We want to build a radio-controlled glazing robot: a tracked machine with an arm and vacuum cups that picks up panes and sets them into a facade. Our buyers are glazing contractors and the hire firms that serve them. They now put four to six people on a heavy pane, and they want one operator and one helper. Plan for 60 a year at a middle price. Buyers compare quotes, but a dropped pane costs them far more than the machine.

It has to be rated at 800 kg with the arm drawn in, and still set a 180 kg pane upright with its centre 3.4 m above the floor. Glass arrives flat or standing. It must go in upright at any arm angle, turn to any angle in its own plane and shift at least 80 mm sideways, and the machine often can't face the opening squarely. Pane sizes vary, so the cups must be moved without tools. With the lifting frame taken off, it passes a 1,050 mm opening. Keep it under 1,750 kg all up, with nothing over 25 kg to take off by hand. It should climb a 10 degree ramp with its load and do 1.5 km/h on the flat. It works indoors and in the rain.

The hire firms already service 51.2 V lithium packs, so run on one, with 4 kW for the drive, a working day per charge and an overnight charge (8 hours) from a 230 V socket. The pane must stay held if power or half the vacuum system fails; EN 13155 asks a factor of two there. Stability goes by ISO 4305. We have a fabrication shop with machining, sawing, welding, profile cutting, bending and painting, and suppliers for castings, forgings, mouldings, formed sheet, printed parts, plating, galvanising and hydraulics.

## Design

**What the loads ask**

The rating is 800 kg, or 7.85 kN. I size arm and head as if that stood upright in front of the head, with the cup faces 646 mm ahead of the tilt pin. That is harsher than a flat pane hanging under the pin. The second case is a light pane at full reach, which decides whether the machine tips forward. The third is half the vacuum gone.

**Staying upright inside 1,050 mm**

| Choice | Taken | Set aside | Why |
|---|---|---|---|
| Stability | ballast beside and behind the column | outriggers | the machine must drive with its pane, and legs cannot be down then |
| Arm | two-stage boom | one-piece boom | 1,310 mm from pivot to tilt pin when in, 3,010 mm when out |
| Boom section | hexagon from two bent halves | nested square tube | 80, 100 and 120 mm tubes with 6 mm walls leave 4 mm a side, too little for a 5 mm pad |
| Tilt | cylinder, rockers and links | cylinder straight on the head | over 180° of travel a direct cylinder nears dead centre at both ends |
| Power | one pump, hydraulic cylinders | an electric spindle per axis | one 4 kW motor serves every powered axis, and valves hold the load |

The tracks are 180 mm wide on a 750 mm gauge, so the crawler is 930 mm wide.

Fully out and level, a pane hangs 2.3 m ahead of the idlers. The load chart allows 220 kg there: 220 × 9.81 × 2.3 = 5.0 kN m. The 510 kg of ballast sits about 1.3 m behind the idlers and gives 6.5 kN m back. Boom and head also hang ahead, and the hull helps to hold them; with all weights counted, the machine tips forward at an estimated two to three times the chart's loads. The ballast is split into 42 plates of about 7 kg, which stand on two decks, and 10 of about 21.5 kg, which hang on a pin, so one person can unload them. The battery lies in the nose to balance the ballast when the machine is empty.

**A boom that slides without rocking**

The outer section is 126 mm wide and 169 mm high. Each stage runs on twelve greased acetal pads, which cover all six faces and so also take the twist of a pane swung aside. Play is 0.4 mm a side.

Stage 2 has 8 mm walls. With 800 kg, its bending at the front pads is 7.85 kN × 0.89 m = 7.0 kN m. On a section modulus of about 50 cm³ that is 140 MPa, against a yield of 355.

**What each axis needs and gets**

| Axis | Need from the load | Available |
|---|---|---|
| Lift, boom at -30°, the tightest point | 14.5 kN m | two 63 mm cylinders, 210 bar: 131 kN × 0.257 m = 33.6 kN m |
| Telescope, at 60° | 6.8 kN | 50 mm bore, 160 bar: 31 kN |
| Tilt, boom at 60°, pane upright | 5.6 kN m with the head | 67.6 kN × 0.098 m = 6.6 kN m. With the head 30° lower the lever shrinks to about 0.071 m, which 800 kg would use up; only 400 kg is allowed there |
| Side shift | 7.85 kN if the whole load hung on it | 8.8 kN |
| Rotation | 400 kg gripped 200 mm off centre: 785 N m | 900 N m |
| Tracks, 10° ramp | 2,320 kg × 9.81 × sin 10° = 4.0 kN | 2 × 600 N m / 0.1375 m = 8.7 kN |

At the full 131 kN, the two 40 × 40 mm bushes of the boom pivot see 41 MPa on average. Each lift pin carries 65 kN at either end, 46.5 mm out from the middle of the bush. That is 3.0 kN m, or about 480 MPa on 40 mm, so pins are tempered 42CrMo4 with a yield of 750.

Swing is by hand, with a plunger that locks every 45°. It is set only with the kingpin upright, where the load has no moment about it, so a powered axis isn't worth its price.

**Holding the glass**

Six 300 mm cups seal on a 290 mm ring. At -0.8 bar each holds 5.3 kN, 31.7 kN in all. There are two circuits, each with its own pump, tank, valve and gauge. Each feeds both end cups of one crossbar and the middle cup of the other, so its three cups surround the load's centre. That middle cup then carries half the load, so one circuit holds 10.6 kN. The valves keep their grip without current.

The cups sit on two crossbars along a 60 × 60 × 6 mm beam. With twice the payload and the crossbars at their widest, 800 mm from the middle, bending at the flange's edge is 7.85 kN × 0.727 m = 5.7 kN m, or about 305 MPa. A 4 mm wall would see about 390 and take a set. Hand levers with dog points lock crossbars and outer cups in rows of holes 50 mm apart.

**Making 60 a year**

Nearly everything is cut, bent, turned and welded, because 60 sets a year do not repay casting patterns or moulds. The hood is the exception: a forming tool is simple.

| Pieces | Material | Process and what it asks |
|---|---|---|
| Hull, column, cheeks, head plates | S355 | laser or plasma cut, welded; pin seats bored in line afterwards |
| Boom halves | S355 | laser cut, bent, seam welded along the ridges |
| Rear box, oil tank, lid, track covers | S235 | laser cut; box, lid and covers bent |
| Ballast | S235 | laser cut, galvanised; each plate's pitch allows 0.2 mm for zinc |
| Hood | ABS, 3.2 mm | thermoformed with 3° draft, then routed |
| Joint pins | 42CrMo4 | turned, ground |
| Rollers, axles | C45 | turned; axles ground |
| Sprockets | wear steel 450 HB | plasma cut, drilled |
| Wear pads | acetal | laser cut from sheet |
| Beam, crossbars, sleeves | S355 | sawn square tube, drilled |
| Control box and lid | PA12 | nylon powder printing, no tool |
| Vacuum manifolds | aluminium 6061-T6 | sawn bar, drilled and tapped |

Bought in are tracks, travel drives, cylinders, the slewing gearbox, cups, pumps, valves, battery, charger, radio and safety relay.

**Lines that follow the boom**

Hoses rise in front of the column and loop round the boom's heel. Rigid pipes and a drag chain carry them past the first stage, and sleeved hoses arch over to the head. Stage 2, tilt, shift and rotation share one valve section through a selector block, so only one pair of oil lines runs the length of the boom, and these four move one at a time.

**Assembly and service**

1. Weld the hull, column and rear box, then bore.
2. Nest the boom stages, fit pads, cylinders and chain; pin the boom and lift cylinders to the column.
3. Bolt on the track units; fit battery, pumps and valves.
4. Fit tilt linkage, head and cup frame.
5. Run the lines, fill, bleed and test; then close the covers and hang the ballast.

A hatch in each track cover reaches the tensioner's grease valve. Holes of 13 mm in stage 1 admit stage 2's rear pad screws.

**Check against the brief**

| Target | Verdict |
|---|---|
| 800 kg, arm in | missed in part: allowed with the pane flat, but 400 kg once tilted or swung. With the arm fully in, a flat pane hangs over the nose; taking one from ahead needs some reach, and the chart then allows less. Tilt and slewing drives must be sized for 800 kg; the buyer is asked if such panes can come standing |
| 180 kg upright at 3.4 m | met: 3.83 m, 220 kg |
| Upright at any arm angle, glass flat or standing | met for lighter panes: boom -30 to 60°, head +32 to -148° from it; it points straight down at flat glass up to a boom angle of 58°. Once the limiter bars steep angles with the boom in, the chart must allow 800 kg with it partly out, after forward tipping and the boom's bending are checked there |
| Any angle in plane, 80 mm shift, not square on | met for turning, 180° either way, and shift, 100 mm each way. Missed for a machine that can't stand square: swing is 90° each way but only in 45° steps, so the machine must be steered to match one of them. A hand-cranked worm gear, its torque still to be worked out, must replace the plunger |
| Cups moved without tools | met with hand levers: crossbars 500 to 800 mm from the middle, end cups 325 to 425 mm. At 400 mm a crossbar's lever would strike the slewing motor as the frame turns, and at 450 mm it would have to be turned away from it, so the holes start at 500 mm |
| 1,050 mm opening | met: 930 mm, cup frame off, shift centred |
| 1,750 kg; 25 kg by hand | met: 1,520 kg; heaviest plate about 21.5 kg. The lifting frame comes off as a beam and two crossbars with their cups, about 20 kg each |
| 10° ramp, loaded | missed: the force suffices, but the limiter stops travel beyond 3° of slope. Stability is estimated at 22° nose down with the boom in. The limiter must allow 10° there, once a tilt test confirms it nose down and also nose up, as it climbs |
| 1.5 km/h | met: 1.8 km/h at 18 L/min |
| 51.2 V, 4 kW; overnight charge | met: 105 Ah at 20 A takes 5.3 h |
| A day per charge | to be tested: 5.4 kWh is 670 W averaged over 8 h |
| Held on power loss | to be tested for leakage |
| Factor 2 on half the vacuum | missed at full load: 1.35. It holds to about 540 kg flat and, at a friction of 0.5, about 270 kg upright. Once friction is measured on wet glass, each cup must get at least a twin on the other circuit: six hold 31.7 kN, and 800 kg upright asks 2 × 7.85 / 0.5 = 31.4. If wet glass grips any less, the cups must be more or larger still. Crossbars, then over 25 kg, come off without cups |
| ISO 4305 | missed when empty with the boom in and above about 30°. At 60° the centre of mass is an estimated 97 mm ahead of the sprockets. The limiter allows only creep speed there and stops travel beyond 3° of slope. It must bar that range, loaded or not, until the boom is far enough out. Angle and reach have to be worked out with the lifting frame off, when less weight lies ahead. Under load it isn't shown yet: the standard's load cases, forward and with the pane swung aside, must be worked out for the whole chart |
| Rain | to be tested |
| One operator, one helper | to be tried with a heavy pane: one drives by radio, the other sets the swing and guides the glass |
| Middle price | not costed; bought parts and shop hours must be priced before release |

One more weak spot: with the head folded under and also swung or turned, the cup frame can reach the boom. So far the operator has to keep it clear; the limiter must, with switches added at kingpin and slewing gearbox. The angles it has to bar are still to be worked out.

None of the changes named above is made yet, and release waits for all of them.

design.py (build123d, millimetres) builds the pieces and their assembly, and ends with product, the parts list, where each made piece names the folder of its shop programs. Its other words: bodies: what moves as one, the first standing still; joins: how the copies of a body hold; joints: a tree, each at 0 in the pose drawn; stops: copies that meet at the end of a range; loops: pins that close a linkage; couples: gears, screws, belts and cables; rolls: how it runs on the floor; springs: their two ends; cables: drawn only; order: each copy with the way it comes from, and how far; show: about six seconds of the product at work; along: threaded on before the wire is fixed; carries: the load of its use; yearly: how many are made in a year; spec: the ratings, loads, sizes and flows of such a product; drives: what moves each axis; tools: tool points with their payload; unit: two parts of one bought reducer or screw. Part 1 of 5:

FILE: design.py
"""Tracked glazing robot, 800 kg, lithium-ion: crawler, two-stage boom, four-axis head and six vacuum cups."""

import functools
import math
from collections import defaultdict

from build123d import *


# ---------------------------------------------------------------- axes and pose
# The machine faces -x, and the sprocket axis stands over the origin. Boom and head have frames of their own,
# with x forward, y to the machine's left and z up.
PIVOT = (225, 1148)  # boom pivot on the column
LIFT, LIFT_RANGE = 23, (-30, 60)
STROKE_1 = 900
STROKE_2 = 800
TIP = (2210, 142)  # tilt pin, in the boom's frame
TILT, TILT_RANGE = 3, (-148, 32)
KINGPIN, SWING = 187, 90
SWING_PAST = 2  # the stops lie this far past the last index slots
SHIFT = 100

# ---------------------------------------------------------------- tracks
GAUGE, TRACK_W, TRACK_PITCH, TRACK_LINKS, TEETH = 750, 180, 72, 43, 12
AXLE_Z, TRACK_IN_R, TRACK_BACK_R = 170, 130, 158
TRACK_PITCH_R = TEETH * TRACK_PITCH / (2 * math.pi)
WHEELBASE = (TRACK_LINKS - TEETH) * TRACK_PITCH / 2
SPROCKET_T, SPROCKET_TIP_R, HUB_D, HUB_PCD, HUB_SCREWS = 20, 147, 128, 160, 9
MOTOR_D, MOTOR_PCD, MOTOR_SCREWS, MOTOR_IN = 120, 160, 6, 175  # travel motor's body in the hull
FRAME_IN, FRAME_T, FRAME_Z = 63, 8, (72, 243)  # half the room between a frame's plates
FRAME_INNER_T = 15  # this plate alone carries the travel motor
FRAME_OUT, FRAME_BACK = FRAME_IN + FRAME_T, FRAME_IN + FRAME_INNER_T
ROLLERS_X, ROLLER_D, ROLLER_L = (-750, -490, -230), 110, 120
ROLLER_Z = AXLE_Z - TRACK_IN_R + ROLLER_D / 2
BEARING, SEAL = (25, 52, 15), (32, 52, 7)  # 6205-2RS with C3 clearance, behind a lip seal
AXLE_D, SEAT_D, HUB_BORE, IDLER_HUB_D = BEARING[0] - 0.02, BEARING[1] - 0.02, 45, 70  # g6 standing axle and N7 seats
SPACER_L, BEARING_TUBE_WALL = 10, 3  # spacers and a tube hold the inner rings in place
FORK_IN, FORK_T, FORK_H, FORK_X = 52.5, 10, 80, -950
RAIL, RAIL_X = 12, (-1130, -900)  # fork guides
# 309 N/mm: 8.8 kN of preload against the 8.7 kN that rated torque puts on the idler in reverse, and 12.5 kN at the stop
SPRING_D, SPRING_WIRE, SPRING_COILS, SPRING_L, SPRING_FREE, RECOIL = 80, 16, 8.25, 209, 237.5, 12
SPRING_X = FORK_X + FORK_T
SEAT_T, NUT_H, TENSION_ROD_L, BULKHEAD_X = 8, 18, 290, -565
TENSIONER_D, TENSIONER_L, TENSIONER_RAM_D, TENSIONER_OUT = 50, 110, 36, 30  # of its 45 mm stroke
TENSIONER_STUD = [(0, 0, TENSIONER_L + TENSIONER_OUT + z) for z in (0, FORK_T + NUT_H + 5)]
GREASE_VALVE_X, GREASE_VALVE_RISE = 9, 25  # from the tensioner's front; it points up at the hatch
MOUNTS_X, MOUNT_T = (-900, -360), 30  # blocks between frame and hull
MOUNT_HOLES = [(x, z) for x in (-32, 32) for z in (145, 215)]
COVER_X, COVER_Z, COVER_T = (-1135, -142), (75, 251), 3
COVER_HOLES = [(x, z) for x in (-1050, -875) for z in (124, 216)]
HATCH, HATCH_SIZE = (-720, 204), (160, 52)
HATCH_HOLES = [(HATCH[0] + x, HATCH[1] - 4) for x in (-65, 65)]

# ---------------------------------------------------------------- hull, column, rear box, ballast
HULL_Y, HULL_T, HULL_FRONT, HULL_Z, HULL_TOP = 267, 10, -1230, 95, 340
HULL_IN = HULL_Y - HULL_T
HULL_FRONT_T = 50  # takes the towing eyes' pull
FRONT_HOLES = [(s * y, z, d) for s in (-1, 1) for y, z, d in ((186, 140, 18), (186, 218, 18), (150, 255, 25))]
FLOOR_T = 8
FLOOR = HULL_Z + FLOOR_T
DECK_X, DECK_Z, DECK_T = -62, 385, 8
EYE, EYE_Y = (-1295, 282), 230
PLATE, THICK_PLATE, HEAVY_PLATE = 12, 15, 20  # column, cheeks, links and head
COLUMN_Y, COLUMN_LEAN, COLUMN_KNEE = 56, 15, (272, 987)
COLUMN_IN = COLUMN_Y - PLATE
COLUMN_FRONT, COLUMN_FRONT_L = (65, 690), 410
RIB_X, ACCESS_D = -95, 60  # a hole in each hull side lets the lift cylinders' foot pin in
BOX_X, BOX_Y, BOX_Z, BOX_T = (262, 660), 314, (330, 668), 4
BOX_FLOOR = BOX_Z[0] + BOX_T
LID_X, LID_Y, LID_Z, LID_T, LID_CHAMFER = (265, 700), 318, (612, 710), 3, 36
KNOB = (367, 656)
TANK_Y, TANK_Z, TANK_T = 46, 600, 6  # 27 litres of oil in the right half of the box
FILTER, FILLER, SUCTION, OIL_DRAIN = (390, 190), (580, 200), (570, 430), (580, 150)
TANK_BOSS, TANK_STUD = (24, 35, 24), 14  # thread, diameter and length of the tank's ports, and the studs in them
DRAIN_D, DRAINS, BOX_DRAIN = 10, [(x, y) for x in (-850, -285, 70) for y in (-215, 215)], (620, -30)  # for rain water
INLET, EARTH = (-130, 585), (-55, 610)  # mains inlet and earth stud on the rear wall
MAINS_CHAMBER, MAINS_EARTH_Z = 40, 30  # depth of the mains box's terminal chamber, and of its earth gland
BALLAST_T, SMALL_PLATES, LARGE_PLATES, BALLAST_IN = 12, 21, 5, 82  # as many large plates as this boom needs
BALLAST_PITCH = BALLAST_T + 0.2  # a plate with its zinc
LARGE_IN = BALLAST_IN + SMALL_PLATES * BALLAST_PITCH
BALLAST_OUT = LARGE_IN + LARGE_PLATES * BALLAST_PITCH
BALLAST_PLAY, BALLAST_FLOAT = 1, 5  # over the pin: holes that locate a plate, and holes that take up the weldment's error
BALLAST_PINS, BALLAST_PIN_D, SLEEVE_D, SLEEVE_WALL = [(199, 565), (152, 512), (440, 225)], 30, 40, 4.5
BALLAST_PIN_L, BALLAST_PIN_LEAD, BALLAST_WASHER_T, CLIP_WIRE = 856, 2, 4, 4
CLIP_Y = BALLAST_OUT + BALLAST_WASHER_T + CLIP_WIRE / 2
CLIP_TURNS = (65, 110, 42)
CLIP_STEPS = (-6, 0, 6, 12)  # further cross holes suit a thinner or thicker stack
HOOD_T, HOOD_REAR, HOOD_SKIRT, HOOD_DRAFT = 3.2, -65, 320, 3
HOOD_LEDGE, HOOD_FOOT_R, HOOD_WASHER_T = HULL_TOP + HOOD_T, 8, 1.5
HOOD_PROFILE = [(-1263, 362), (-985, 514, 620), (-520, 572, 4000), (200, 594)]
HOOD_DOME = [(-1210, 245, 50), (-195, 245, 200), (100, 160)], HOOD_PROFILE, 36  # half plan, side profile, and the round between them
HOOD_SHOULDERS = [(-1150, 241), (-1040, 254, 700), (-520, 254, 5000), (-260, 241)], [(-1300, 370), (0, 428)], 24
HOOD_LEDGE_LINE = [(-1300, HOOD_LEDGE), (-222, HOOD_LEDGE, 30), (-180, 372, 30), (200, 372)]
HOOD_RIM = [(HULL_FRONT - 10, HULL_Y + 10, 22), (100, HULL_Y + 10)], HOOD_LEDGE_LINE, 10
HOOD_PANEL = [(-1090, 100, 95), (-240, 165, 65)], [(x, z + 6, *r) for x, z, *r in HOOD_PROFILE], 40
HOOD_NOTCH, HOOD_NOTCH_R = (-192, 146), 30
HOOD_HOLES = [(x, s * (HULL_Y - HULL_T / 2)) for s in (-1, 1) for x in (-1165, -250)]
HOOD_RIVETS, HOOD_RIVET_D = [(-1148, 376), (-1024, 384)], 5

# ---------------------------------------------------------------- under the hood
BATTERY, BATTERY_SIZE = (-1025, 0), (300, 420, 250)  # in the nose, against the ballast's weight
BATTERY_HOLES = [(x, y) for x in (-110, 110) for y in (-224, 224)]
BATTERY_SOCKETS, SOCKET_Z, SOCKET_L = {"charger": -117, "key": -80, "plus": -35, "minus": 10}, 215, 16
BATTERY_FOOT_T, SHELF_T, SHELF_X, SHELF_Y, SHELF_Z = 4, 5, (-720, -300), 183, 361
SHELF_HOLES = [(x, s * (SHELF_Y + 23)) for x in (SHELF_X[0] + 50, SHELF_X[1] - 50) for s in (-1, 1)]
VESSELS, VESSEL_D, VESSEL_WALL, VESSEL_L, VESSEL_Z, VESSEL_END_T = [(-530, 0), (-530, 115)], 100, 3, 300, 65, 4
VESSEL_BOSS = (10, 18, 10)
VESSEL_HOLES = [(x + s * (VESSEL_L / 2 + 28), y + dy) for x, y in VESSELS for s in (-1, 1) for dy in (-38, 38)]
FEED_TUBE, COIL_TUBE = 8, 6  # vacuum tube along the boom, and from the manifolds to the cups
PUMPS, PUMP_HOLES = [(-785, -105), (-785, 105)], [(0, -78), (0, 78)]
CHARGER, CHARGER_HOLES, CHARGER_GLAND = (-530, -117), [(x, y) for x in (-138, 138) for y in (-40, 40)], 111
SHELF_UNITS = {  # place on the shelf, and the screw holes from there
    "Motor controller": ((-390, -75), [(x, y) for x in (-70, 70) for y in (-55, 55)]),
    "Contactor": ((-535, -105), [(-32, 0), (32, 0)]),
    "Main fuse": ((-535, -35), [(-44, 0), (44, 0)]),
    "Converter fuse": ((-650, -12), [(-44, 0), (44, 0)]),
    "Converter": ((-650, -100), [(-56, 0), (56, 0)]),
    "Valve driver": ((-385, 75), [(-68, 0), (68, 0)]),
    "Safety relay": ((-420, 152), [(-56, 0), (56, 0)]),
}
CONVERTER_POSTS = (-27, -9, 9, 27)  # out minus, out plus, in minus, in plus
SAFETY_PLUGS = {"board": -30, "contactor": 0, "stop loop": 30}
BOARD, BOARD_SIZE, BOARD_SPACER = (-600, 75), (150, 100, 1.6), 8
BOARD_HOLES = [(x, y) for x in (-69, 0, 69) for y in (-44, 44)]
TERMINALS = {  # plugs on the relay board
    "supply": (-55, -33), "contactor": (-36, -33), "safety relay": (-14, -33), "driver": (22, -33), "alarm": (55, -33),
    "pump 1": (-54, 33), "vacuum 1": (-27, 33), "pump 2": (0, 33), "vacuum 2": (27, 33), "dump valve": (55, 33),
}
VALVES, VALVE_PITCH, VALVE_SECTIONS, VALVE_ROWS = (420, -92.5), 45, 6, (350, 372)
VALVE_HOLES = [(60, -110), (60, 110), (-60, 22)]
POWER_PACK, POWER_PACK_HOLES = (SUCTION[0], -205), [(x, y) for x in (-62, 62) for y in (-72, 60)]

# ---------------------------------------------------------------- controls on the column
CONTROL, CONTROL_LEAN, CONTROL_SIZE, CONTROL_WALL, CONTROL_LID_T = (133, 826), 14.5, (150, 104, 86), 3, 4
CONTROL_HOLES = [(x, y) for x in (0, 52) for y in (-28, 28)]
CONTROL_POSTS = [(x, y) for x in (-68, 68) for y in (-45, 45)]
PANEL_HOLE, PANEL = 22.5, {"Battery gauge": (-44, 2), "Key switch": (-2, 2), "Reset button": (37, 2)}
LAMP_HOLE, LAMPS = 16.5, [(34, 32), (53, -30)]  # charging, and drives enabled
STOP_BUTTON, GLANDS = (-38, 48), [(-45, 20), (-15, 20), (15, 20)]
SENSOR, SENSOR_HOLES = (-12, 640), [(85, -12), (110, -12)]
COLUMN_BACK = [(206, 720), (COLUMN_KNEE[0] - 5, COLUMN_KNEE[1]), (262, 1105)]
BEACON = (28, 0)  # up the column's back from its lower edge
VACUUM_GAUGES, VACUUM_GAUGE_D, VACUUM_GAUGE_PCD = [(115, 0), (200, 0)], 50, 64  # one for each circuit

# ---------------------------------------------------------------- pins, bushes and fits
PLAY = 0.05  # comes off every pin that turns or slides in
PRESS = 0.04  # bushes come this much over their seats
WELD_FIT = 0.1  # a hole is this much larger than the boss that is welded into it
PIN_SHORT = 0.2  # a pin ends this far inside the plates that its caps clamp
SPIGOT_SHORT = 1  # and a shouldered pin this far, so that its caps still clamp a plate that was rolled thin
CAP_T, CAP_D, BIG_CAP_D = 6, 40, 50
BIG_PIN, BIG_BUSH, BIG_BOSS_D, LIFT_PIN_END = 40, (40, 46, 40), 60, 35
LINK_PIN, LINK_BUSH, LINK_BOSS_D, LINK_PIN_END = 25, (25, 28, 12), 40, 20
LIFT_WASHER_T, ROCKER_WASHER_T = 6, 7  # thrust washers at the ends of the longest bosses
ROD_D, ROD_BUSH, ROCKER_BOSS_D = 30, (30, 36, 30), 45  # kingpin and the rockers' foot
TIP_PIN, TILT_BUSH, TILT_BOSS_D = 30, (30, 34, 30), 45  # long bushes bear the moment of a load that is swung aside
SHIFT_ROD_D = BIG_PIN - PLAY  # leaves room for the chrome

# ---------------------------------------------------------------- boom
LIFT_FOOT, LIFT_PIN, LIFT_Y, LIFT_EYE_W = (-185, 160), (310, 24), 100, 40
LIFT_IN = LIFT_Y - LIFT_EYE_W / 2
LIFT_BARREL_L, ROD_END_L, ROD_END_D, ROD_EYE_H = 528, 330, 45, 36
BOOM_Z, BOOM_BEND, ROOF = 170, 10, 30
BOOM_WALL, STAGE_2_WALL, HEEL_T, CHEEK_T = 6, 8, 5, 10
PAD_L, PAD_T, PAD_PLAY, PAD_ASIDE = 90, 5, 0.4, -9  # wear pads cover the flats of all six faces, against twist
NARROW_PAD, WIDE_PAD, SIDE_PAD = 30, 46, 64
PAD_HOLES = {NARROW_PAD: [(-14, 0), (14, 0)], WIDE_PAD: [(-14, 0), (14, 0)], SIDE_PAD: [(0, -17), (0, 17)]}
GUIDE_1, GUIDE_2 = (WIDE_PAD, SIDE_PAD), (NARROW_PAD, WIDE_PAD)  # each stage's pads on its slanted and its upright faces
INSERT = (6, 16, 4)  # thread, diameter and length of the inserts that take a front pad's drag
GREASE_X = 36  # the collar's grease nipples, ahead of the pads' middle
STEP = BOOM_WALL + PAD_T + PAD_PLAY
STAGE_2 = (40, 50.5)  # a hexagon: from its axis to the upright faces, and to the slanted faces
STAGE_1 = (STAGE_2[0] + STEP, STAGE_2[1] + STEP)
OUTER = (STAGE_1[0] + STEP, STAGE_1[1] + STEP)
COLLAR = (OUTER[0] + BOOM_WALL, OUTER[1] + BOOM_WALL)
OUTER_X, COLLAR_X, STAGE_1_X, STAGE_2_X = (-212, 1055), (965, 1055), (710, 2015), (800, 2042)
OUTER_PADS, STAGE_1_PADS, STAGE_2_PADS, ACCESS_HOLE = 1000, (758, 1965), 848, 13
FRONT_PADS = [(OUTER_PADS, OUTER, GUIDE_1), (STAGE_1_PADS[1], STAGE_1, GUIDE_2)]  # place, the section that carries them, widths
REAR_PADS = [(STAGE_1_PADS[0], STAGE_1, GUIDE_1), (STAGE_2_PADS, STAGE_2, GUIDE_2)]
DOUBLER_X, DOUBLER = 610, (130, 56)  # under the boom, where the cheeks end
TELE, TELE_PIN_X, TELE_BARREL_END, TELE_D = (-78, 318), -162, 935, 60
TELE_BORE, TELE_ROD = 50, 30
BARREL_FOOT, BARREL_FLOOR, GLAND_L = 16, 12, 28  # from a cylinder's foot pin to its barrel, and the barrel's two ends
STOP_TUBE_D = 40  # on the telescope's rod, between piston and gland
LUG_T, LUG_BLOCK_T, SADDLE_X = 10, 50, 880
ROD_PLATE_T, ROD_STUD = 30, 22
ROD_PLATE_X = STAGE_1_X[1] - ROD_PLATE_T
INNER_PINS, INNER_PIN_D, INNER_BARREL_END = (745, 1900), 20, STROKE_2 + 94  # the cylinder inside stage 2
SHOE_T, SHOE_PLAY, SHOE_HOLES = 12, 0.5, [(0, -23), (0, 23)]  # steadies its gland in the section
CHAIN_Y, CHAIN_W, CHAIN_H, CHAIN_PITCH, CHAIN_LOOP, CHAIN_R = 140, 62, 36, 40, 810, 84
TRAY_X, TRAY_Z, TRAY_W, TRAY_H, TRAY_T = (-110, 900), 240, 80, 30, 4
CHAIN_Z = TRAY_Z + TRAY_T + CHAIN_H / 2
CARRIER_X, CARRIER_Z, CARRIER_H = (1725, 2070), 328, 42
CHAIN_ANCHORS, CHAIN_SCREW_Y = (880, 1790), 14
COUPLER_X, COUPLER, COUPLER_FOOT = 2005, (44, 64, 56), (92, 8)  # where the chain's lines enter the sleeved bundle
COUPLER_PORTS, COUPLER_PORT_L = [(-21, 44, 14), (0, 44, 14), (21, 44, 14), (16, 21, 19), (-16, 21, 19)], 5  # y, z, spanner
BRACKETS_X, BRACKET_T = (25, 430, 837), 6
PIPE_Y, PIPE_Z, PIPE_PITCH, PIPE_D, PIPE_WALL, PIPE_X = 134, 197, 29, 18, 2, (-73, 965)
PIPES = [(PIPE_Y + s * PIPE_PITCH / 2, PIPE_Z) for s in (1, -1)]
PIPE_STAGGER, UNION_L = 60, 30  # the inner pipe lies further back, so that a spanner turns each union's nut
PIPE_ENDS = [[(x - k * PIPE_STAGGER, y, z) for x in PIPE_X] for k, (y, z) in enumerate(PIPES)]
PIPE_CLAMPS_X, PIPE_CLAMP = (52, 816), (30, 53, 13)  # twin clamps to DIN 3015-3, group 2
CLAMP_POST_D, CLAMP_POST_L = 16, TRAY_Z - PIPE_Z - PIPE_CLAMP[2]
BRACKET_WINDOW = (88, 200, 32)
CANISTER, CANISTER_Z, CANISTER_D, CANISTER_HOLES = (348, 647), -2, 84, [(x, y) for x in (395, 450) for y in (-49, 49)]
HANGER_Z, HANGER_T = 50, 6
ROCKER_FOOT, TILT_FOOT = (TIP[0] - 125, TIP[1] + 5), (TIP[0] - 635, TIP[1] + 275)
ROCKER_MID, ROCKER_L, LINK_L, CRANK = 250, 310, 248, (100, 58)
TIP_IN = STAGE_2[0]
TIP_OUT = TIP_IN + HEAVY_PLATE
LINK_IN = TIP_OUT + CAP_T + 2  # the links pass over the tilt pin's caps
ROCKER_IN = LINK_IN + PLATE + 1
ROCKER_OUT = ROCKER_IN + THICK_PLATE
TILT_BARREL_L, HOLDING_VALVE_X, HOLDING_VALVE_Z = 425, (163, 218), 88
TILT_BORE, TILT_D, TILT_ROD = 65, 75, 28
TILT_CLOSED, TILT_STROKE, TILT_PISTON_L = 489.5, 335, 26  # the ends of this cylinder's stroke are the tilt's stops
LENGTH_SENSOR, LENGTH_SENSOR_HOLES = (-24, 24, -22, 46, 10), [(-36, 0), (36, 0)]  # its body inside the boom's heel
SELECTOR, SELECTOR_HOLES = (1800, 405), (-70, 70)  # valve block on the far cheek

# ---------------------------------------------------------------- head
BRACKET_IN, BARREL_Z, FLANGE_T = 27, (-42, 72), 3
BRACKET_WEB_X = 126
INDEX_R, INDEX_STEP, INDEX_D, INDEX_PULL, SECTOR_R, SECTOR_BACK = 80, 45, 20, 20, 104, 37
INDEX_SLOT = (INDEX_D + 3, INDEX_D + 0.25)  # radial slots take up the error of the plunger's place
PLUNGER_BOSS, PLUNGER_GAP = (30, 40, 30), 1  # thread, diameter and length, and the gap over the sector
YOKE_Z = (BARREL_Z[0] - FLANGE_T - 0.5 - PLATE, BARREL_Z[1] + FLANGE_T)
BACK_X, SHIFT_IN, SHIFT_H, SHIFT_END_X = 295, 172, 120, 378
RODS_X, RODS_Z, GUIDE_D, CARRIAGE_Y = 345, 85, 55, SHIFT_IN - SHIFT
CARRIAGE_X = RODS_X + GUIDE_D / 2
SHIFT_CYLINDER_X, SHIFT_D, SHIFT_LUG_Y, SHIFT_SCREWS_Z = 341, 42, 40, 35
SHIFT_NUT_Y = SHIFT_LUG_Y + HEAVY_PLATE  # the lug bears the cylinder's whole push when the carriage meets an end plate
SLEW_X, SLEW_H, SLEW_D, SLEW_RATIO = CARRIAGE_X + THICK_PLATE, 73, 176, 62
WORM = (30, -92)  # the worm's axis from the gearbox's foot and centre
SLEW_HOLES = [(y, z) for y in (-48, 48) for z in (-34, 34)]
RING_HOLES = [(y, z) for y in (-28, 28) for z in (-46, 46)]
MOTOR_FLANGE_Y, MOTOR_HOLES = 150, (-44, 44)
WORM_END, ROTATION_SWITCH = -90, 56  # the limit switch on the worm's free end
INCLINOMETER_Z, INCLINOMETER_HOLES = 0, [(-30, 0), (30, 0)]  # on the yoke's back, sheltered between its arms
COLLAR_RELIEF = (70, 20, 10)  # width, depth and radius: the folded head's back plate clears the boom's ridge
TUBE, BAR, TUBE_WALL, SLEEVE_OVER, SLEEVE_L = 60, 50, 4, 10, 100  # beam and crossbars; a sleeve is the next tube up
BEAM_WALL = 6  # for the proof load of EN 13155 with the crossbars at their widest
FLANGE_X, BEAM_FLANGE_T = SLEW_X + SLEW_H, 10
BEAM_X, BEAM_L = FLANGE_X + BEAM_FLANGE_T + TUBE / 2, 1800
BAR_X, BAR_Y, BAR_L = BEAM_X + (TUBE + BAR) / 2 + TUBE_WALL, 700, 980
SLEEVE_BACK = SLEEVE_OVER / 2 - TUBE_WALL  # the clamp draws a sleeve back until its front wall bears
SHIM_W, SHIM_T = TUBE - 4 * TUBE_WALL, 0.8  # over and under the beam, so that the sleeve and not its clamp bears a pane's twist
HOLDER_X, HOLDER, HOLDER_T = BAR_X + BAR / 2 + TUBE_WALL, 120, 8
CUP_X, CUP_D, CUP_H, CUP_PITCH, CUP_PORT = HOLDER_X + HOLDER_T, 300, 50, 375, 88
CUP_HOLES = [(x, y) for x in (-48, 48) for y in (-45, 45)]
CLAMP_BOSS_D, CLAMP_BOSS_L, CLAMP_STUD = 22, 12, 25
DOG_D, DOG_HOLE, DOG_PITCH = 7, 7.5, 50  # each clamp's dog point enters one of a row of holes in the tube
BEAM_STOP_Y = BEAM_L / 2 - 45  # a screw keeps each crossbar on the beam
MANIFOLDS, MANIFOLD, MANIFOLD_PORTS = (290, -20), (100, 45, 25), (-22, 22)
MANIFOLD_HOLES, MANIFOLD_GALLERY, PORT_DEPTH = [(-38, -14), (38, -14)], 2, 10

THREAD_CLEAR = {3: 3.4, 4: 4.5, 5: 5.5, 6: 6.6, 8: 9, 10: 11, 12: 13.5, 16: 17.5, 20: 21}
HEX_KEY = {3: 2.5, 4: 3, 5: 4, 6: 5, 8: 6, 10: 8, 12: 10}
UP = (Align.CENTER, Align.CENTER, Align.MIN)


# ---------------------------------------------------------------- frames
def polar(r, angle, about=(0, 0)):
    return about[0] + r * math.cos(math.radians(angle)), about[1] + r * math.sin(math.radians(angle))


def circle_of(count, pcd, about=(0, 0), first=0):
    return [polar(pcd / 2, first + 360 * k / count, about) for k in range(count)]


def spot(frame, *xyz):
    return (frame * Pos(*xyz)).position


def way(frame, *xyz):
    return spot(frame, *xyz) - frame.position


def aim(at, z, x=None):
    """A place whose z points along z."""
    return Location(Plane(at, x_dir=x, z_dir=z))


def side(y):
    """For a plate drawn in side view: its thickness runs from y toward -y."""
    return Pos(0, y, 0) * Rot(90, 0, 0)


def pair(y, t):
    """Two such plates with their inner faces at -y and +y."""
    return [side(-y), side(y + t)]


def across(x):
    """For a plate drawn in end view: its thickness runs from x toward +x."""
    return Location(Plane.YZ.offset(x))


def toward(a, b):
    """A frame at a, with x pointing at b and y along the pins."""
    return aim(a, Vector(b - a).cross(Vector(0, -1, 0)), b - a)


WORLD = Location()
BOOM = Pos(PIVOT[0], 0, PIVOT[1]) * Rot(0, LIFT, 0) * Rot(0, 0, 180)
TUBES = BOOM * Pos(0, 0, BOOM_Z)
HEAD = BOOM * Pos(TIP[0], 0, TIP[1]) * Rot(0, -TILT, 0)
TRACKS = [Pos(0, s * GAUGE / 2, 0) for s in (-1, 1)]
CONTROLS = side(-COLUMN_Y) * Pos(*CONTROL) * Rot(0, 0, -CONTROL_LEAN)


def linkage(tilt):
    """Crank pin, link pin and rod pin in the boom's frame, at a tilt from the boom."""
    crank = Vector(*TIP) + Vector(*CRANK).rotate(Axis.Z, tilt)
    span = crank - Vector(*ROCKER_FOOT)
    angle = math.degrees(math.atan2(span.Y, span.X) + math.acos((ROCKER_MID**2 + span.length**2 - LINK_L**2) / (2 * ROCKER_MID * span.length)))
    return (crank.X, crank.Y), polar(ROCKER_MID, angle, ROCKER_FOOT), polar(ROCKER_L, angle, ROCKER_FOOT)


def on_boom(point):
    return spot(BOOM, point[0], 0, point[1])


def lift_length(lift):
    pin = Vector(*LIFT_PIN).rotate(Axis.Z, lift)
    return math.dist((PIVOT[0] - pin.X, PIVOT[1] + pin.Y), LIFT_FOOT)


def tilt_length(tilt):
    return math.dist(linkage(tilt)[2], TILT_FOOT)


CRANK_PIN, LINK_TOP, ROD_PIN = linkage(TILT)
ROCKER = toward(on_boom(ROCKER_FOOT), on_boom(ROD_PIN))
LINK = toward(on_boom(CRANK_PIN), on_boom(LINK_TOP))
TILT_RAM = toward(on_boom(TILT_FOOT), on_boom(ROD_PIN))
LIFT_RAM = toward(Vector(LIFT_FOOT[0], 0, LIFT_FOOT[1]), on_boom(LIFT_PIN))  # its z points to the rear
BACK_PANEL = toward(*[Vector(x, 0, z) for x, z in COLUMN_BACK[:2]])


# ---------------------------------------------------------------- sketches
def holes(d, points):
    return [(x, y, d) for x, y in points]


def oblong(x0, x1, y0, y1, r=0):
    return [(x0, y0, r), (x1, y0, r), (x1, y1, r), (x0, y1, r)]


def both_sides(half):
    """Corners on the right of the middle line, from the bottom up, and their mirror images."""
    return [*half, *[(-c[0], *c[1:]) for c in reversed(half) if c[0]]]


def pierced(face, cuts, plane):
    """cuts: (x, y, d) is a hole, (x, y, length, width[, angle]) a slot, and a list of corners a window."""
    with BuildSketch(plane) as sketch:
        add(face)
        for cut in cuts:
            if isinstance(cut, list):
                add(outline(cut), mode=Mode.SUBTRACT)
                continue
            with Locations(cut[:2]):
                Circle(cut[2] / 2, mode=Mode.SUBTRACT) if len(cut) == 3 else SlotOverall(*cut[2:], mode=Mode.SUBTRACT)
    return sketch.sketch


def outline(corners, cuts=(), plane=Plane.XY):
    """A face through corners (x, y) or (x, y, radius)."""
    turning = sum(a[0] * b[1] - b[0] * a[1] for a, b in zip(corners, [*corners[1:], corners[0]]))
    with BuildSketch() as sketch:
        Polygon(*[c[:2] for c in corners[:: 1 if turning > 0 else -1]], align=None)
        for x, y, *r in corners:
            if any(r):
                fillet(sketch.vertices().sort_by_distance((x, y))[0], r[0])
    return pierced(sketch.sketch, cuts, plane)


def lobes(circles, cuts=(), plane=Plane.XY):
    """A face whose edge runs anticlockwise round circles (x, y, r); r is negative in a hollow, and a corner has none."""
    circles = [(*c, 0)[:3] for c in circles]
    runs = []
    for a, b in zip(circles, [*circles[1:], circles[0]]):
        out = math.degrees(math.atan2(b[1] - a[1], b[0] - a[0]) - math.acos((a[2] - b[2]) / math.dist(a[:2], b[:2])))
        runs.append((polar(a[2], out, a), polar(b[2], out, b)))
    with BuildSketch() as sketch:
        with BuildLine():
            for (start, end), (after, _), circle in zip(runs, [*runs[1:], runs[0]], [*circles[1:], circles[0]]):
                Line(start, end)
                if circle[2]:
                    TangentArc(end, after, tangent=Vector(end) - Vector(start))
        make_face()
    return pierced(sketch.sketch, cuts, plane)


def disc(d, cuts=(), plane=Plane.XY, at=(0, 0)):
    return pierced(Face(Wire.make_circle(d / 2, Plane((*at, 0)))), cuts, plane)


def folded(path, t, r, plane):
    """The section of a bent sheet: one face follows path, and the metal lies to its left."""
    ways = [(Vector(b) - Vector(a)).normalized() for a, b in zip(path, path[1:])]
    given, other = [], []
    for k, point in enumerate(path):
        u, v = ways[max(k - 1, 0)], ways[min(k, len(ways) - 1)]
        far = Vector(point) + Vector(-u.Y - v.Y, u.X + v.X) * (t / (1 + u.dot(v)))
        radii = (0, 0) if k in (0, len(path) - 1) else (r + t, r) if u.cross(v).Z > 0 else (r, r + t)
        given.append((*point, radii[0]))
        other.append((far.X, far.Y, radii[1]))
    return outline(given + other[::-1], plane=plane)


def turned(*profile):
    """The half section (radius, z) of a round piece."""
    return outline(list(profile), plane=Plane.XZ)


def ring(bore, d, length, edge=0.5):
    """The half section of a ring, with a lead-in at every edge."""
    a, b = bore / 2, d / 2
    return turned(
        (a + edge, 0), (b - edge, 0), (b, edge), (b, length - edge), (b - edge, length), (a + edge, length), (a, length - edge), (a, edge),
    )


def hexagon(across_flats, z=0):
    with BuildSketch(Plane.XY.offset(z)) as sketch:
        RegularPolygon(across_flats / 2, 6, major_radius=False)
    return sketch.sketch


def square_tube(size, plane=Plane.XY, wall=TUBE_WALL):
    half, inner = size / 2, size / 2 - wall
    corner = 2 * wall
    return outline(oblong(-half, half, -half, half, corner), [oblong(-inner, inner, -inner, inner, corner - wall)], plane)


def hex_corner(size):
    """Where a slanted face meets an upright one, and the ridge."""
    roof = math.radians(ROOF)
    return (size[1] - size[0] * math.sin(roof)) / math.cos(roof), size[1] / math.cos(roof)


def hex_half(size, x, wall=BOOM_WALL, bend=BOOM_BEND):
    """One half of a boom section; two meet at the ridges, which leaves a vee for the seam."""
    end = polar(wall, 90 - ROOF, (0, hex_corner((size[0], size[1] - wall))[1]))
    corner = hex_corner(size)[0]
    return folded([(end[0], -end[1]), (size[0], -corner), (size[0], corner), end], wall, bend, Plane.YZ.offset(x))


def pad_seats(x, size, widths, over=0, sides=(1, -1)):
    """Place and width of each pad, so far over a hexagon's faces with z outward: the slanted faces first, then the upright ones."""
    seats = []
    for s in sides:
        for up in (1, -1):
            normal = Vector(0, s * math.sin(math.radians(ROOF)), up * math.cos(math.radians(ROOF)))
            downhill = Vector(0, s * math.cos(math.radians(ROOF)), -up * math.sin(math.radians(ROOF)))
            seats.append((aim(Vector(x, 0, 0) + normal * (size[1] + over) + downhill * PAD_ASIDE, normal, (1, 0, 0)), widths[0]))
    return seats + [(aim((x, s * (size[0] + over), 0), (0, s, 0), (1, 0, 0)), widths[1]) for s in sides]


def pad_screws(x, size, widths, over=0, sides=(1, -1)):
    return [seat * Pos(*hole) for seat, width in pad_seats(x, size, widths, over, sides) for hole in PAD_HOLES[width]]


def grease_points(size, sides=(1, -1)):
    return [seat for seat, width in pad_seats(OUTER_PADS + GREASE_X, size, GUIDE_1, 0, sides) if width == WIDE_PAD]


def shifted(about, points):
    return [(about[0] + x, about[1] + y) for x, y in points]


# ---------------------------------------------------------------- features
def rod(d, start, end, mode=Mode.ADD):
    """A round feature from start to end."""
    line = Vector(end) - Vector(start)
    with Locations(aim(start, line)):
        Cylinder(d / 2, line.length, align=UP, mode=mode)


def bore(d, start, end):
    rod(d, start, end, Mode.SUBTRACT)


def blind(d, mouth, into, depth):
    """A tapped hole, its tap drill three pitches deeper and ending in the drill's point."""
    pitch = {5: 0.8, 6: 1, 8: 1.25, 10: 1.5, 24: 3}[d]
    core, deep = (d - pitch) / 2, depth + 3 * pitch
    half = aim(mouth, into) * turned((0, 0), (d / 2, 0), (d / 2, depth), (core, depth), (core, deep), (0, deep + 0.6 * core))
    revolve(half, Axis(mouth, into), mode=Mode.SUBTRACT)


def block(x0, x1, y0, y1, z0, z1, r=0, mode=Mode.ADD):
    extrude(outline(oblong(x0, x1, y0, y1, r), plane=Plane.XY.offset(z0)), z1 - z0, mode=mode)


# ================================================================ standard parts
@functools.cache
def make_cap_screw(d, length):
    head = {3: 5.5, 4: 7, 5: 8.5, 6: 10, 8: 13, 10: 16, 12: 18}[d]
    with BuildPart() as screw:
        revolve(turned(
            (0, -length), (d / 2 - 0.5, -length), (d / 2, 0.5 - length), (d / 2, 0), (head / 2, 0), (head / 2, 0.9 * d),
            (head / 2 - 0.1 * d, d), (0, d),
        ))
        extrude(hexagon(HEX_KEY[d], d), -0.55 * d, mode=Mode.SUBTRACT)
    return screw.part


@functools.cache
def make_button_screw(d, length):
    head, high, key = {4: (7.6, 2.2, 2.5), 5: (9.5, 2.75, 3), 6: (10.5, 3.3, 4), 10: (17.5, 5.5, 6)}[d]
    with BuildPart() as screw:
        revolve(turned(
            (0, -length), (d / 2 - 0.5, -length), (d / 2, 0.5 - length), (d / 2, 0), (head / 2, 0), (head / 2, 0.15 * high),
            (0.38 * head, 0.7 * high, 0.5 * d), (0.22 * head, high), (0, high),
        ))
        extrude(hexagon(key, high), -0.65 * high, mode=Mode.SUBTRACT)
    return screw.part


@functools.cache
def make_sunk_screw(d, length):
    with BuildPart() as screw:
        revolve(turned((0, -length), (d / 2 - 0.5, -length), (d / 2, 0.5 - length), (d / 2, -0.62 * d), (1.12 * d, 0), (0, 0)))
        extrude(hexagon({5: 3, 8: 5, 10: 6}[d]), -0.45 * d, mode=Mode.SUBTRACT)
    return screw.part


def make_tapping_screw():
    with BuildPart() as screw:
        revolve(turned((0, -13), (0.35, -13), (1.75, -10.2), (1.75, 0), (3.3, 0), (3.3, 1.7), (2.25, 2.9), (0, 2.9)))
        block(-1.7, 1.7, -0.4, 0.4, 1.4, 2.9, mode=Mode.SUBTRACT)
        block(-0.4, 0.4, -1.7, 1.7, 1.4, 2.9, mode=Mode.SUBTRACT)
    return screw.part


@functools.cache
def make_nut(d, across_flats, high):
    with BuildPart() as nut:
        extrude(hexagon(across_flats), high)
        edge = 0.05 * across_flats
        revolve(turned(
            (d / 2, 0), (across_flats / 2, 0), (0.6 * across_flats, edge), (0.6 * across_flats, high - edge), (across_flats / 2, high),
            (d / 2, high),
        ), mode=Mode.INTERSECT)
    return nut.part


@functools.cache
def make_lock_nut(d, across_flats, high):
    with BuildPart() as nut:
        add(make_nut(d, across_flats, high))
        revolve(turned((d / 2, high), (0.47 * across_flats, high), (0.4 * across_flats, high + 0.3 * d), (d / 2, high + 0.3 * d)))
    return nut.part


@functools.cache
def make_ring(bore_d, d, length):
    """Washers, bearing rings and spacers."""
    with BuildPart() as part:
        extrude(disc(d, [(0, 0, bore_d)]), length)
    return part.part


@functools.cache
def make_bush(size, flange=0):
    with BuildPart() as bush:
        revolve(ring(size[0], size[1] + PRESS, size[2], 0.3))
        if flange:
            extrude(disc(flange, [(0, 0, size[0] + 0.6)]), -FLANGE_T)
            extrude(disc(size[1], [(0, 0, size[0] + 0.6)]), 0.3)
    return bush.part


@functools.cache
def make_hex_screw(d, length):
    across_flats, high = {10: (16, 6.4), 12: (18, 7.5)}[d]
    with BuildPart() as screw:
        add(make_nut(d, across_flats, high))
        revolve(turned((0, -length), (d / 2 - 0.5, -length), (d / 2, 0.5 - length), (d / 2, high), (0, high)))
    return screw.part


def make_grease_nipple():
    """DIN 71412 A, M6."""
    with BuildPart() as nipple:
        extrude(hexagon(7), 3)
        revolve(turned((0, -5), (3, -5), (3, 3), (2.2, 4), (2.2, 6), (3.25, 7), (3.25, 8), (2, 10), (0, 10)))
    return nipple.part


def make_threaded_rod():
    with BuildPart() as part:
        rod(20, (0, 0, 0), (0, 0, -TENSION_ROD_L))
    return part.part


def make_r_clip():
    """Its straight leg lies along x through the pin, and the bowed leg springs over the pin."""
    clear = BALLAST_PIN_D / 2 + CLIP_WIRE / 2
    with BuildPart() as clip:
        with BuildLine() as wire:
            Line((-40, 0), (52, 0))
            ThreePointArc((52, 0), (72, 20), (32, 20))
            FilletPolyline((32, 20), (32, 7), (17, 7), (9, clear), (-9, clear), (-18, 7), (-36, 16), radius=5)
        with BuildSketch(Plane.YZ.offset(-40)):
            Circle(CLIP_WIRE / 2)
        sweep(path=wire.wire())
    return clip.part


# ================================================================ pins, caps and bosses
def pin_body(length, d, end_d=None, end_l=0):
    """A pin tapped M8 at both ends for its caps; with end_d, shoulders space the plates that the caps clamp."""
    half, r = length / 2 - (SPIGOT_SHORT if end_d else PIN_SHORT), (d - PLAY) / 2
    end, shoulder = ((end_d or d) - PLAY) / 2, length / 2 - end_l
    upper = [(r, shoulder - 0.5), (r - 0.5, shoulder), (end, shoulder)] if end_d else []
    upper += [(end, half - 1), (end - 1, half), (0, half)]
    with BuildPart() as pin:
        revolve(turned(*[(x, -z) for x, z in reversed(upper)], *upper))
        for s in (-1, 1):
            blind(8, (0, 0, s * half), (0, 0, -s), 18)
    return pin.part


def make_boom_pin():
    return pin_body(2 * (OUTER[0] + CHEEK_T), BIG_PIN)


def make_lift_pin():
    return pin_body(2 * LIFT_Y + LIFT_EYE_W, BIG_PIN, LIFT_PIN_END, LIFT_EYE_W)


def make_telescope_pin():
    return pin_body(2 * (OUTER[0] + LUG_T) + LUG_BLOCK_T, LINK_PIN)


def make_tip_pin():
    return pin_body(2 * TIP_OUT, TIP_PIN)


def make_rocker_foot_pin():
    return pin_body(2 * ROCKER_OUT, ROD_D, LINK_PIN, THICK_PLATE)


def make_rocker_pin():
    return pin_body(2 * ROCKER_OUT, LINK_PIN, LINK_PIN_END, THICK_PLATE)


def make_crank_pin():
    return pin_body(2 * (LINK_IN + PLATE), LINK_PIN, LINK_PIN_END, PLATE)


def make_kingpin():
    return pin_body(YOKE_Z[1] + PLATE - YOKE_Z[0], ROD_D)


def make_shift_rod():
    return pin_body(2 * (SHIFT_IN + PLATE), SHIFT_ROD_D)


def cap_body(d):
    with BuildPart() as cap:
        revolve(turned((4.5, 0), (d / 2, 0), (d / 2, CAP_T - 1), (d / 2 - 1, CAP_T), (8.96, CAP_T), (4.5, CAP_T - 4.46)))
    return cap.part


def make_pin_cap():
    return cap_body(CAP_D)


def make_big_cap():
    return cap_body(BIG_CAP_D)


def boss_body(d, bush, length):
    """A weld-in boss, bored through for a bush at each end."""
    with BuildPart() as boss:
        revolve(ring(bush[1], d, length))
    return boss.part


def make_pivot_boss():
    return boss_body(BIG_BOSS_D, BIG_BUSH, 2 * OUTER[0] - 1)


def make_lift_boss():
    return boss_body(BIG_BOSS_D, BIG_BUSH, 2 * (LIFT_IN - LIFT_WASHER_T) - 1)


def make_tilt_boss():
    return boss_body(TILT_BOSS_D, TILT_BUSH, 2 * TIP_IN - 1)


def make_crank_boss():
    return boss_body(LINK_BOSS_D, LINK_BUSH, 2 * LINK_IN - 1)


def make_rocker_boss():
    return boss_body(ROCKER_BOSS_D, ROD_BUSH, 2 * (ROCKER_IN - ROCKER_WASHER_T) - 1)


def make_kingpin_boss():
    return boss_body(2 * BRACKET_IN, ROD_BUSH, BARREL_Z[1] - BARREL_Z[0])


def make_guide_tube():
    return boss_body(GUIDE_D, BIG_BUSH, 2 * CARRIAGE_Y)


def inner_pin_body(d, across_faces):
    """A plain pin that ends just under the upright faces of its boom section."""
    r, half = d / 2, across_faces / 2 - PIN_SHORT
    with BuildPart() as pin:
        revolve(turned((0, -half), (r - 1, -half), (r, 1 - half), (r, half - 1), (r - 1, half), (0, half)))
    return pin.part


def make_inner_rod_pin():
    """The side pads of stage 1 cover its ends."""
    return inner_pin_body(INNER_PIN_D - PLAY, 2 * STAGE_1[0])


def make_inner_foot_pin():
    """Pressed into both walls of stage 2."""
    return inner_pin_body(INNER_PIN_D + PRESS, 2 * STAGE_2[0])


# ================================================================ track units
def track_station(distance):
    """A place on the inside of the track, that far round from the rear; x runs along it and y points outward."""
    arc, s = math.pi * TRACK_PITCH_R, (distance + math.pi * TRACK_PITCH_R / 2) % (TRACK_LINKS * TRACK_PITCH)
    if s < arc + WHEELBASE:
        x, angle = -max(s - arc, 0), min(s, arc) / arc * 180 - 90
    else:
        s -= arc + WHEELBASE
        x, angle = max(s - arc, 0) - WHEELBASE, min(s, arc) / arc * 180 + 90
    return Pos(x, 0) * Rot(0, 0, angle - 90) * Pos(0, TRACK_IN_R)


def make_track():
    """Rubber track 180 x 72 x 43: chevron tread, two rows of guide lugs and a window for each sprocket tooth."""
    back, tread = TRACK_BACK_R - TRACK_IN_R, AXLE_Z - TRACK_IN_R
    with BuildPart() as cleat:
        extrude(outline([(-17, back - 3), (17, back - 3), (10, tread), (-10, tread)], plane=Plane.XY.offset(16)), amount=76, dir=(0.22, 0, 1))
        block(-40, 60, 0, 60, 0, TRACK_W / 2, mode=Mode.INTERSECT)
    with BuildPart() as lug:
        extrude(outline([(-16, 3), (-8, -21), (8, -21), (16, 3)]), 17)
    links = [track_station(k * TRACK_PITCH) for k in range(TRACK_LINKS)]
    with BuildPart() as track:
        with BuildSketch():
            with Locations((-WHEELBASE / 2, 0)):
                SlotCenterToCenter(WHEELBASE, 2 * TRACK_BACK_R)
                SlotCenterToCenter(WHEELBASE, 2 * TRACK_IN_R, mode=Mode.SUBTRACT)
        extrude(amount=TRACK_W / 2, both=True)
        left, right = Pos(-8, 0, 0) * cleat.part, Pos(-8, 0, 0) * cleat.part.mirror(Plane.XY)
        add([track_station((k + step) * TRACK_PITCH) * shape for k in range(TRACK_LINKS) for step, shape in ((0, left), (0.5, right))])
        add([track_station((k + 0.5) * TRACK_PITCH) * Pos(0, 0, z) * lug.part for k in range(TRACK_LINKS) for z in (-31, 14)])
        with Locations(*[link * Pos(0, 6) for link in links]):
            Box(36, 26, 26, mode=Mode.SUBTRACT)
        with BuildSketch():
            with Locations((-WHEELBASE / 2, 0)):
                SlotCenterToCenter(WHEELBASE, 2 * AXLE_Z + 4)
        extrude(amount=TRACK_W, both=True, mode=Mode.INTERSECT)
    return track.part


def make_sprocket():
    with BuildPart() as sprocket:
        with BuildSketch():
            Circle(TRACK_IN_R)
            with PolarLocations(0, TEETH):
                add(outline([(TRACK_IN_R - 6, -15), (SPROCKET_TIP_R, -7, 4), (SPROCKET_TIP_R, 7, 4), (TRACK_IN_R - 6, 15)]))
            Circle(HUB_D / 2 + 1, mode=Mode.SUBTRACT)
            with PolarLocations(HUB_PCD / 2, HUB_SCREWS, 10):
                Circle(THREAD_CLEAR[10] / 2, mode=Mode.SUBTRACT)
        extrude(amount=SPROCKET_T)
    return sprocket.part


def make_travel_motor():
    """The fixed part: hydraulic motor, brake and spindle. z points outward from the track's middle."""
    inboard = MOTOR_IN - GAUGE / 2
    with BuildPart() as motor:
        revolve(turned(
            (0, inboard), (MOTOR_D / 2, inboard, 10), (MOTOR_D / 2, -FRAME_IN), (94, -FRAME_IN), (94, -46), (45, -46), (45, 40), (0, 40),
        ))
        for x, y in circle_of(MOTOR_SCREWS, MOTOR_PCD):
            bore(10, (x, y, -FRAME_IN), (x, y, -46))
        for x in (-20, 20):
            bore(20, (x, 0, inboard), (x, 0, inboard + 12))
    return motor.part


def make_travel_hub():
    """The turning part: the planetary hub with its sprocket flange."""
    with BuildPart() as hub:
        revolve(turned(
            (45.05, -45.5), (70, -45.5), (70, -28), (94, -28), (94, -SPROCKET_T / 2), (HUB_D / 2, -SPROCKET_T / 2), (HUB_D / 2, 62, 8), (0, 62),
            (0, 40.5), (45.05, 40.5),
        ))
        for x, y in circle_of(HUB_SCREWS, HUB_PCD, first=10):
            bore(10, (x, y, -28), (x, y, -SPROCKET_T / 2))
    return hub.part


ROLLER_HOLES = holes(THREAD_CLEAR[10], [(x, ROLLER_Z) for x in ROLLERS_X])


def make_frame_inner():
    edge = [(COVER_X[0] + 8, FRAME_Z[0] + 8, 8), (0, AXLE_Z, AXLE_Z - FRAME_Z[0]), (-130, FRAME_Z[1]), (COVER_X[0] + 8, FRAME_Z[1] - 8, 8)]
    motor = [(0, AXLE_Z, MOTOR_D + 0.5), *holes(THREAD_CLEAR[10], circle_of(MOTOR_SCREWS, MOTOR_PCD, (0, AXLE_Z)))]
    with BuildPart() as plate:
        extrude(lobes(edge, ROLLER_HOLES + motor), FRAME_INNER_T)
    return plate.part


def make_frame_outer():
    window = oblong(HATCH[0] - 56, HATCH[0] + 56, AXLE_Z - 10, HATCH[1] + 24, 8)
    with BuildPart() as plate:
        extrude(outline(
            oblong(COVER_X[0] + 3, COVER_X[1] - 14, *FRAME_Z, 8), [*ROLLER_HOLES, window, *holes(6, COVER_HOLES + HATCH_HOLES)],
        ), FRAME_T)
    return plate.part

def make_frame_top():
    with BuildPart() as plate:
        extrude(outline(oblong(FORK_X, -160, -FRAME_IN, FRAME_IN)), FRAME_T)
    return plate.part


def make_frame_bulkhead():
    with BuildPart() as plate:
        extrude(outline(oblong(-FRAME_IN, FRAME_IN, 125, FRAME_Z[1] - FRAME_T), [(0, AXLE_Z, THREAD_CLEAR[20])]), FORK_T)
    return plate.part


def make_track_skid():
    """Carries the upper run of the track, between its guide lugs."""
    top = AXLE_Z + TRACK_IN_R - 1
    edge = [
        (-860, FRAME_Z[1]), (-780, FRAME_Z[1]), (-780, top - 30, 8), (-400, top - 30, 8), (-400, FRAME_Z[1]), (-320, FRAME_Z[1]),
        (-320, top - 30, 8), (-255, top - 22, 6), (-300, top, 60), (-880, top, 60), (-925, top - 22, 6), (-860, top - 30, 8),
    ]
    with BuildPart() as plate:
        extrude(outline(edge), PLATE)
    return plate.part


def make_fork_rail():
    with BuildPart() as bar:
        block(*RAIL_X, -RAIL / 2, RAIL / 2, -RAIL / 2, RAIL / 2)
    return bar.part


def make_frame_mount():
    with BuildPart() as plate:
        extrude(outline(oblong(-52, 52, 125, 235, 8), holes(12, MOUNT_HOLES)), MOUNT_T)
    return plate.part


def make_fork_arm():
    with BuildPart() as arm:
        extrude(lobes([(-WHEELBASE, AXLE_Z, FORK_H / 2), (SPRING_X, AXLE_Z - FORK_H / 2), (SPRING_X, AXLE_Z + FORK_H / 2)]), FORK_T)
        with Locations((-WHEELBASE, AXLE_Z, FORK_T)):
            CounterSinkHole(THREAD_CLEAR[10] / 2, 11.2, counter_sink_angle=90)
    return arm.part


def make_fork_bridge():
    with BuildPart() as plate:
        extrude(outline(oblong(-FORK_IN, FORK_IN, AXLE_Z - FORK_H / 2 + 1, AXLE_Z + FORK_H / 2 - 1), [(0, AXLE_Z, THREAD_CLEAR[20])]), FORK_T)
    return plate.part


def make_track_spring():
    with BuildPart() as spring:
        extrude(disc(SPRING_D, [(0, 0, SPRING_D - 2 * SPRING_WIRE)]), SPRING_L)
    return spring.part


def make_spring_seat():
    """Its long spigot guides the spring and ends the idler's recoil."""
    end, r, spigot = SEAT_T + SPRING_L - RECOIL, SPRING_D / 2, SPRING_D / 2 - SPRING_WIRE - 2
    with BuildPart() as seat:
        revolve(turned((10.5, 0), (r - 0.5, 0), (r, 0.5), (r, SEAT_T), (spigot, SEAT_T), (spigot, end - 1), (spigot - 1, end), (10.5, end)))
    return seat.part


def make_track_tensioner():
    """Screws onto the tension rod, with its ram's stud in the bulkhead. Grease pumped into its valve tightens the track."""
    with BuildPart() as cylinder:
        rod(TENSIONER_D, (0, 0, 0), (0, 0, TENSIONER_L))
        rod(TENSIONER_RAM_D, (0, 0, TENSIONER_L), TENSIONER_STUD[0])
        rod(20, *TENSIONER_STUD)
        bore(20, (0, 0, 0), (0, 0, 30))
        valve = aim((TENSIONER_D / 2 - 3, 0, GREASE_VALVE_X), (1, 0, 0), (0, 0, 1))
        extrude(valve * hexagon(14), 18)
        add(valve * Pos(0, 0, 18) * make_grease_nipple())
    return cylinder.part


def bearing_bore(half, gap):
    """Seats for two 6205 bearings and their seals, whose spacers fill the gap, from one end of a hub to the other."""
    seat, shoulder = SEAT_D / 2, gap - SPACER_L - BEARING[2]
    upper = [(HUB_BORE / 2, shoulder), (seat, shoulder), (seat, half - 0.5), (seat + 0.5, half)]
    return [(x, -z) for x, z in reversed(upper)] + upper


def make_roller():
    half, r = ROLLER_L / 2, ROLLER_D / 2
    tread = [(r - 2, half), (r, half - 2), (r, 38), (30, 38)]
    with BuildPart() as roller:
        revolve(turned(*bearing_bore(half, FRAME_IN), *tread, *[(x, -z) for x, z in reversed(tread)]))
    return roller.part


def make_idler_hub():
    half, r = FORK_IN - 3, IDLER_HUB_D / 2
    with BuildPart() as hub:
        revolve(turned(*bearing_bore(half, FORK_IN), (r - 1, half), (r, half - 1), (r, 1 - half), (r - 1, -half)))
    return hub.part


def make_idler_disc():
    with BuildPart() as plate:
        extrude(disc(2 * TRACK_IN_R, [(0, 0, IDLER_HUB_D + WELD_FIT), *holes(46, circle_of(6, 165))]), SPROCKET_T)
    return plate.part


def axle_body(half):
    r = AXLE_D / 2
    with BuildPart() as axle:
        revolve(turned((0, -half), (r - 0.5, -half), (r, 0.5 - half), (r, half - 0.5), (r - 0.5, half), (0, half)))
        for s in (-1, 1):
            blind(10, (0, 0, s * half), (0, 0, -s), 20)
    return axle.part


def make_roller_axle():
    return axle_body(FRAME_IN)


def make_idler_axle():
    return axle_body(FORK_IN)


def make_axle_spacer():
    """A seal's lip runs on it."""
    with BuildPart() as spacer:
        revolve(ring(BEARING[0], SEAL[0], SPACER_L, 0.3))
    return spacer.part


def bearing_tube(gap):
    with BuildPart() as tube:
        extrude(disc(SEAL[0], [(0, 0, SEAL[0] - 2 * BEARING_TUBE_WALL)]), gap - SPACER_L - BEARING[2], both=True)
    return tube.part


def make_roller_tube():
    return bearing_tube(FRAME_IN)


def make_idler_tube():
    return bearing_tube(FORK_IN)


def make_wheel_seal():
    """Its case bears on the bearing's outer ring."""
    lip, case, width = SEAL[0] / 2, SEAL[1] / 2, SEAL[2]
    with BuildPart() as seal:
        revolve(turned((case - 3, 0), (case, 0), (case, width), (lip + 2, width), (lip, width - 2), (lip, width - 3), (case - 3, width - 2)))
    return seal.part


def make_right_track_cover():
    face = FRAME_OUT + COVER_T
    with BuildPart() as cover:
        extrude(folded(
            [(face, COVER_Z[0]), (face, COVER_Z[1]), (face - 30, COVER_Z[1])], COVER_T, COVER_T, Plane.YZ.offset(COVER_X[0]),
        ), COVER_X[1] - COVER_X[0])
        for x, z, d in ROLLER_HOLES + holes(THREAD_CLEAR[6], COVER_HOLES):
            bore(d, (x, FRAME_OUT, z), (x, face, z))
        w, h = HATCH_SIZE[0] / 2 + 2, HATCH_SIZE[1] / 2 + 2
        extrude(
            outline(oblong(HATCH[0] - w, HATCH[0] + w, HATCH[1] - h, HATCH[1] + h, 7), plane=Plane.XZ.offset(-face)), COVER_T,
            mode=Mode.SUBTRACT,
        )
    return cover.part


def make_left_track_cover():
    with BuildPart() as cover:
        add(make_right_track_cover())
        mirror(about=Plane.XZ, mode=Mode.REPLACE)
    return cover.part


def make_hatch():
    w, h = HATCH_SIZE[0] / 2, HATCH_SIZE[1] / 2
    with BuildPart() as plate:
        extrude(outline(oblong(HATCH[0] - w, HATCH[0] + w, HATCH[1] - h, HATCH[1] + h, 5), holes(THREAD_CLEAR[6], HATCH_HOLES)), COVER_T)
    return plate.part


# ================================================================ hull, column and rear box
UNITS_M6 = [h for pump in PUMPS for h in shifted(pump, PUMP_HOLES)] + shifted(CHARGER, CHARGER_HOLES)
BOX_M8 = shifted(VALVES, VALVE_HOLES) + shifted(POWER_PACK, POWER_PACK_HOLES)
SHELF_M5 = [h for at, points in SHELF_UNITS.values() for h in shifted(at, points)]
INLET_SCREWS = [(y, z) for y in (-30, 30) for z in (-30, 30)]
INLET_HOLES = shifted(INLET, INLET_SCREWS)
FILTER_HOLES = shifted(FILTER, [(0, -48), (0, 48)])


def make_hull_floor():
    rise = BOX_Z[0] - FLOOR_T * math.cos(math.radians(45)) - HULL_Z
    with BuildPart() as floor:
        extrude(folded([(HULL_FRONT + HULL_FRONT_T, HULL_Z), (100, HULL_Z), (100 + rise, HULL_Z + rise)], FLOOR_T, 20, Plane.XZ), HULL_IN, both=True)
        for x, y, d in holes(8, shifted(BATTERY, BATTERY_HOLES)) + holes(6, VESSEL_HOLES + SHELF_HOLES + UNITS_M6) + holes(DRAIN_D, DRAINS):
            bore(d, (x, y, HULL_Z), (x, y, FLOOR))
    return floor.part


def make_hull_side():
    edge = [
        (HULL_FRONT, HULL_Z), (104, HULL_Z), (240, 142, -60), (372, 208, -25), (*BALLAST_PINS[2], 34), (510, 240, -25),
        (BOX_X[1] - 20, 310, 10), (BOX_X[1] - 10, BOX_Z[0]), (BOX_X[0], BOX_Z[0]), (BOX_X[0], DECK_Z), (DECK_X, DECK_Z), (DECK_X, HULL_TOP),
        (HULL_FRONT + HULL_T, HULL_TOP - HULL_T, HULL_T),
    ]
    mounts = holes(THREAD_CLEAR[12], [h for x in MOUNTS_X for h in shifted((x, 0), MOUNT_HOLES)])
    with BuildPart() as plate:
        extrude(lobes(edge, [(0, AXLE_Z, MOTOR_D + 4), (*LIFT_FOOT, ACCESS_D), (*BALLAST_PINS[2], SLEEVE_D + WELD_FIT), *mounts]), HULL_T)
        for x, _ in HOOD_HOLES[:2]:
            blind(5, (x, HULL_TOP, HULL_T / 2), (0, -1, 0), 12)
    return plate.part
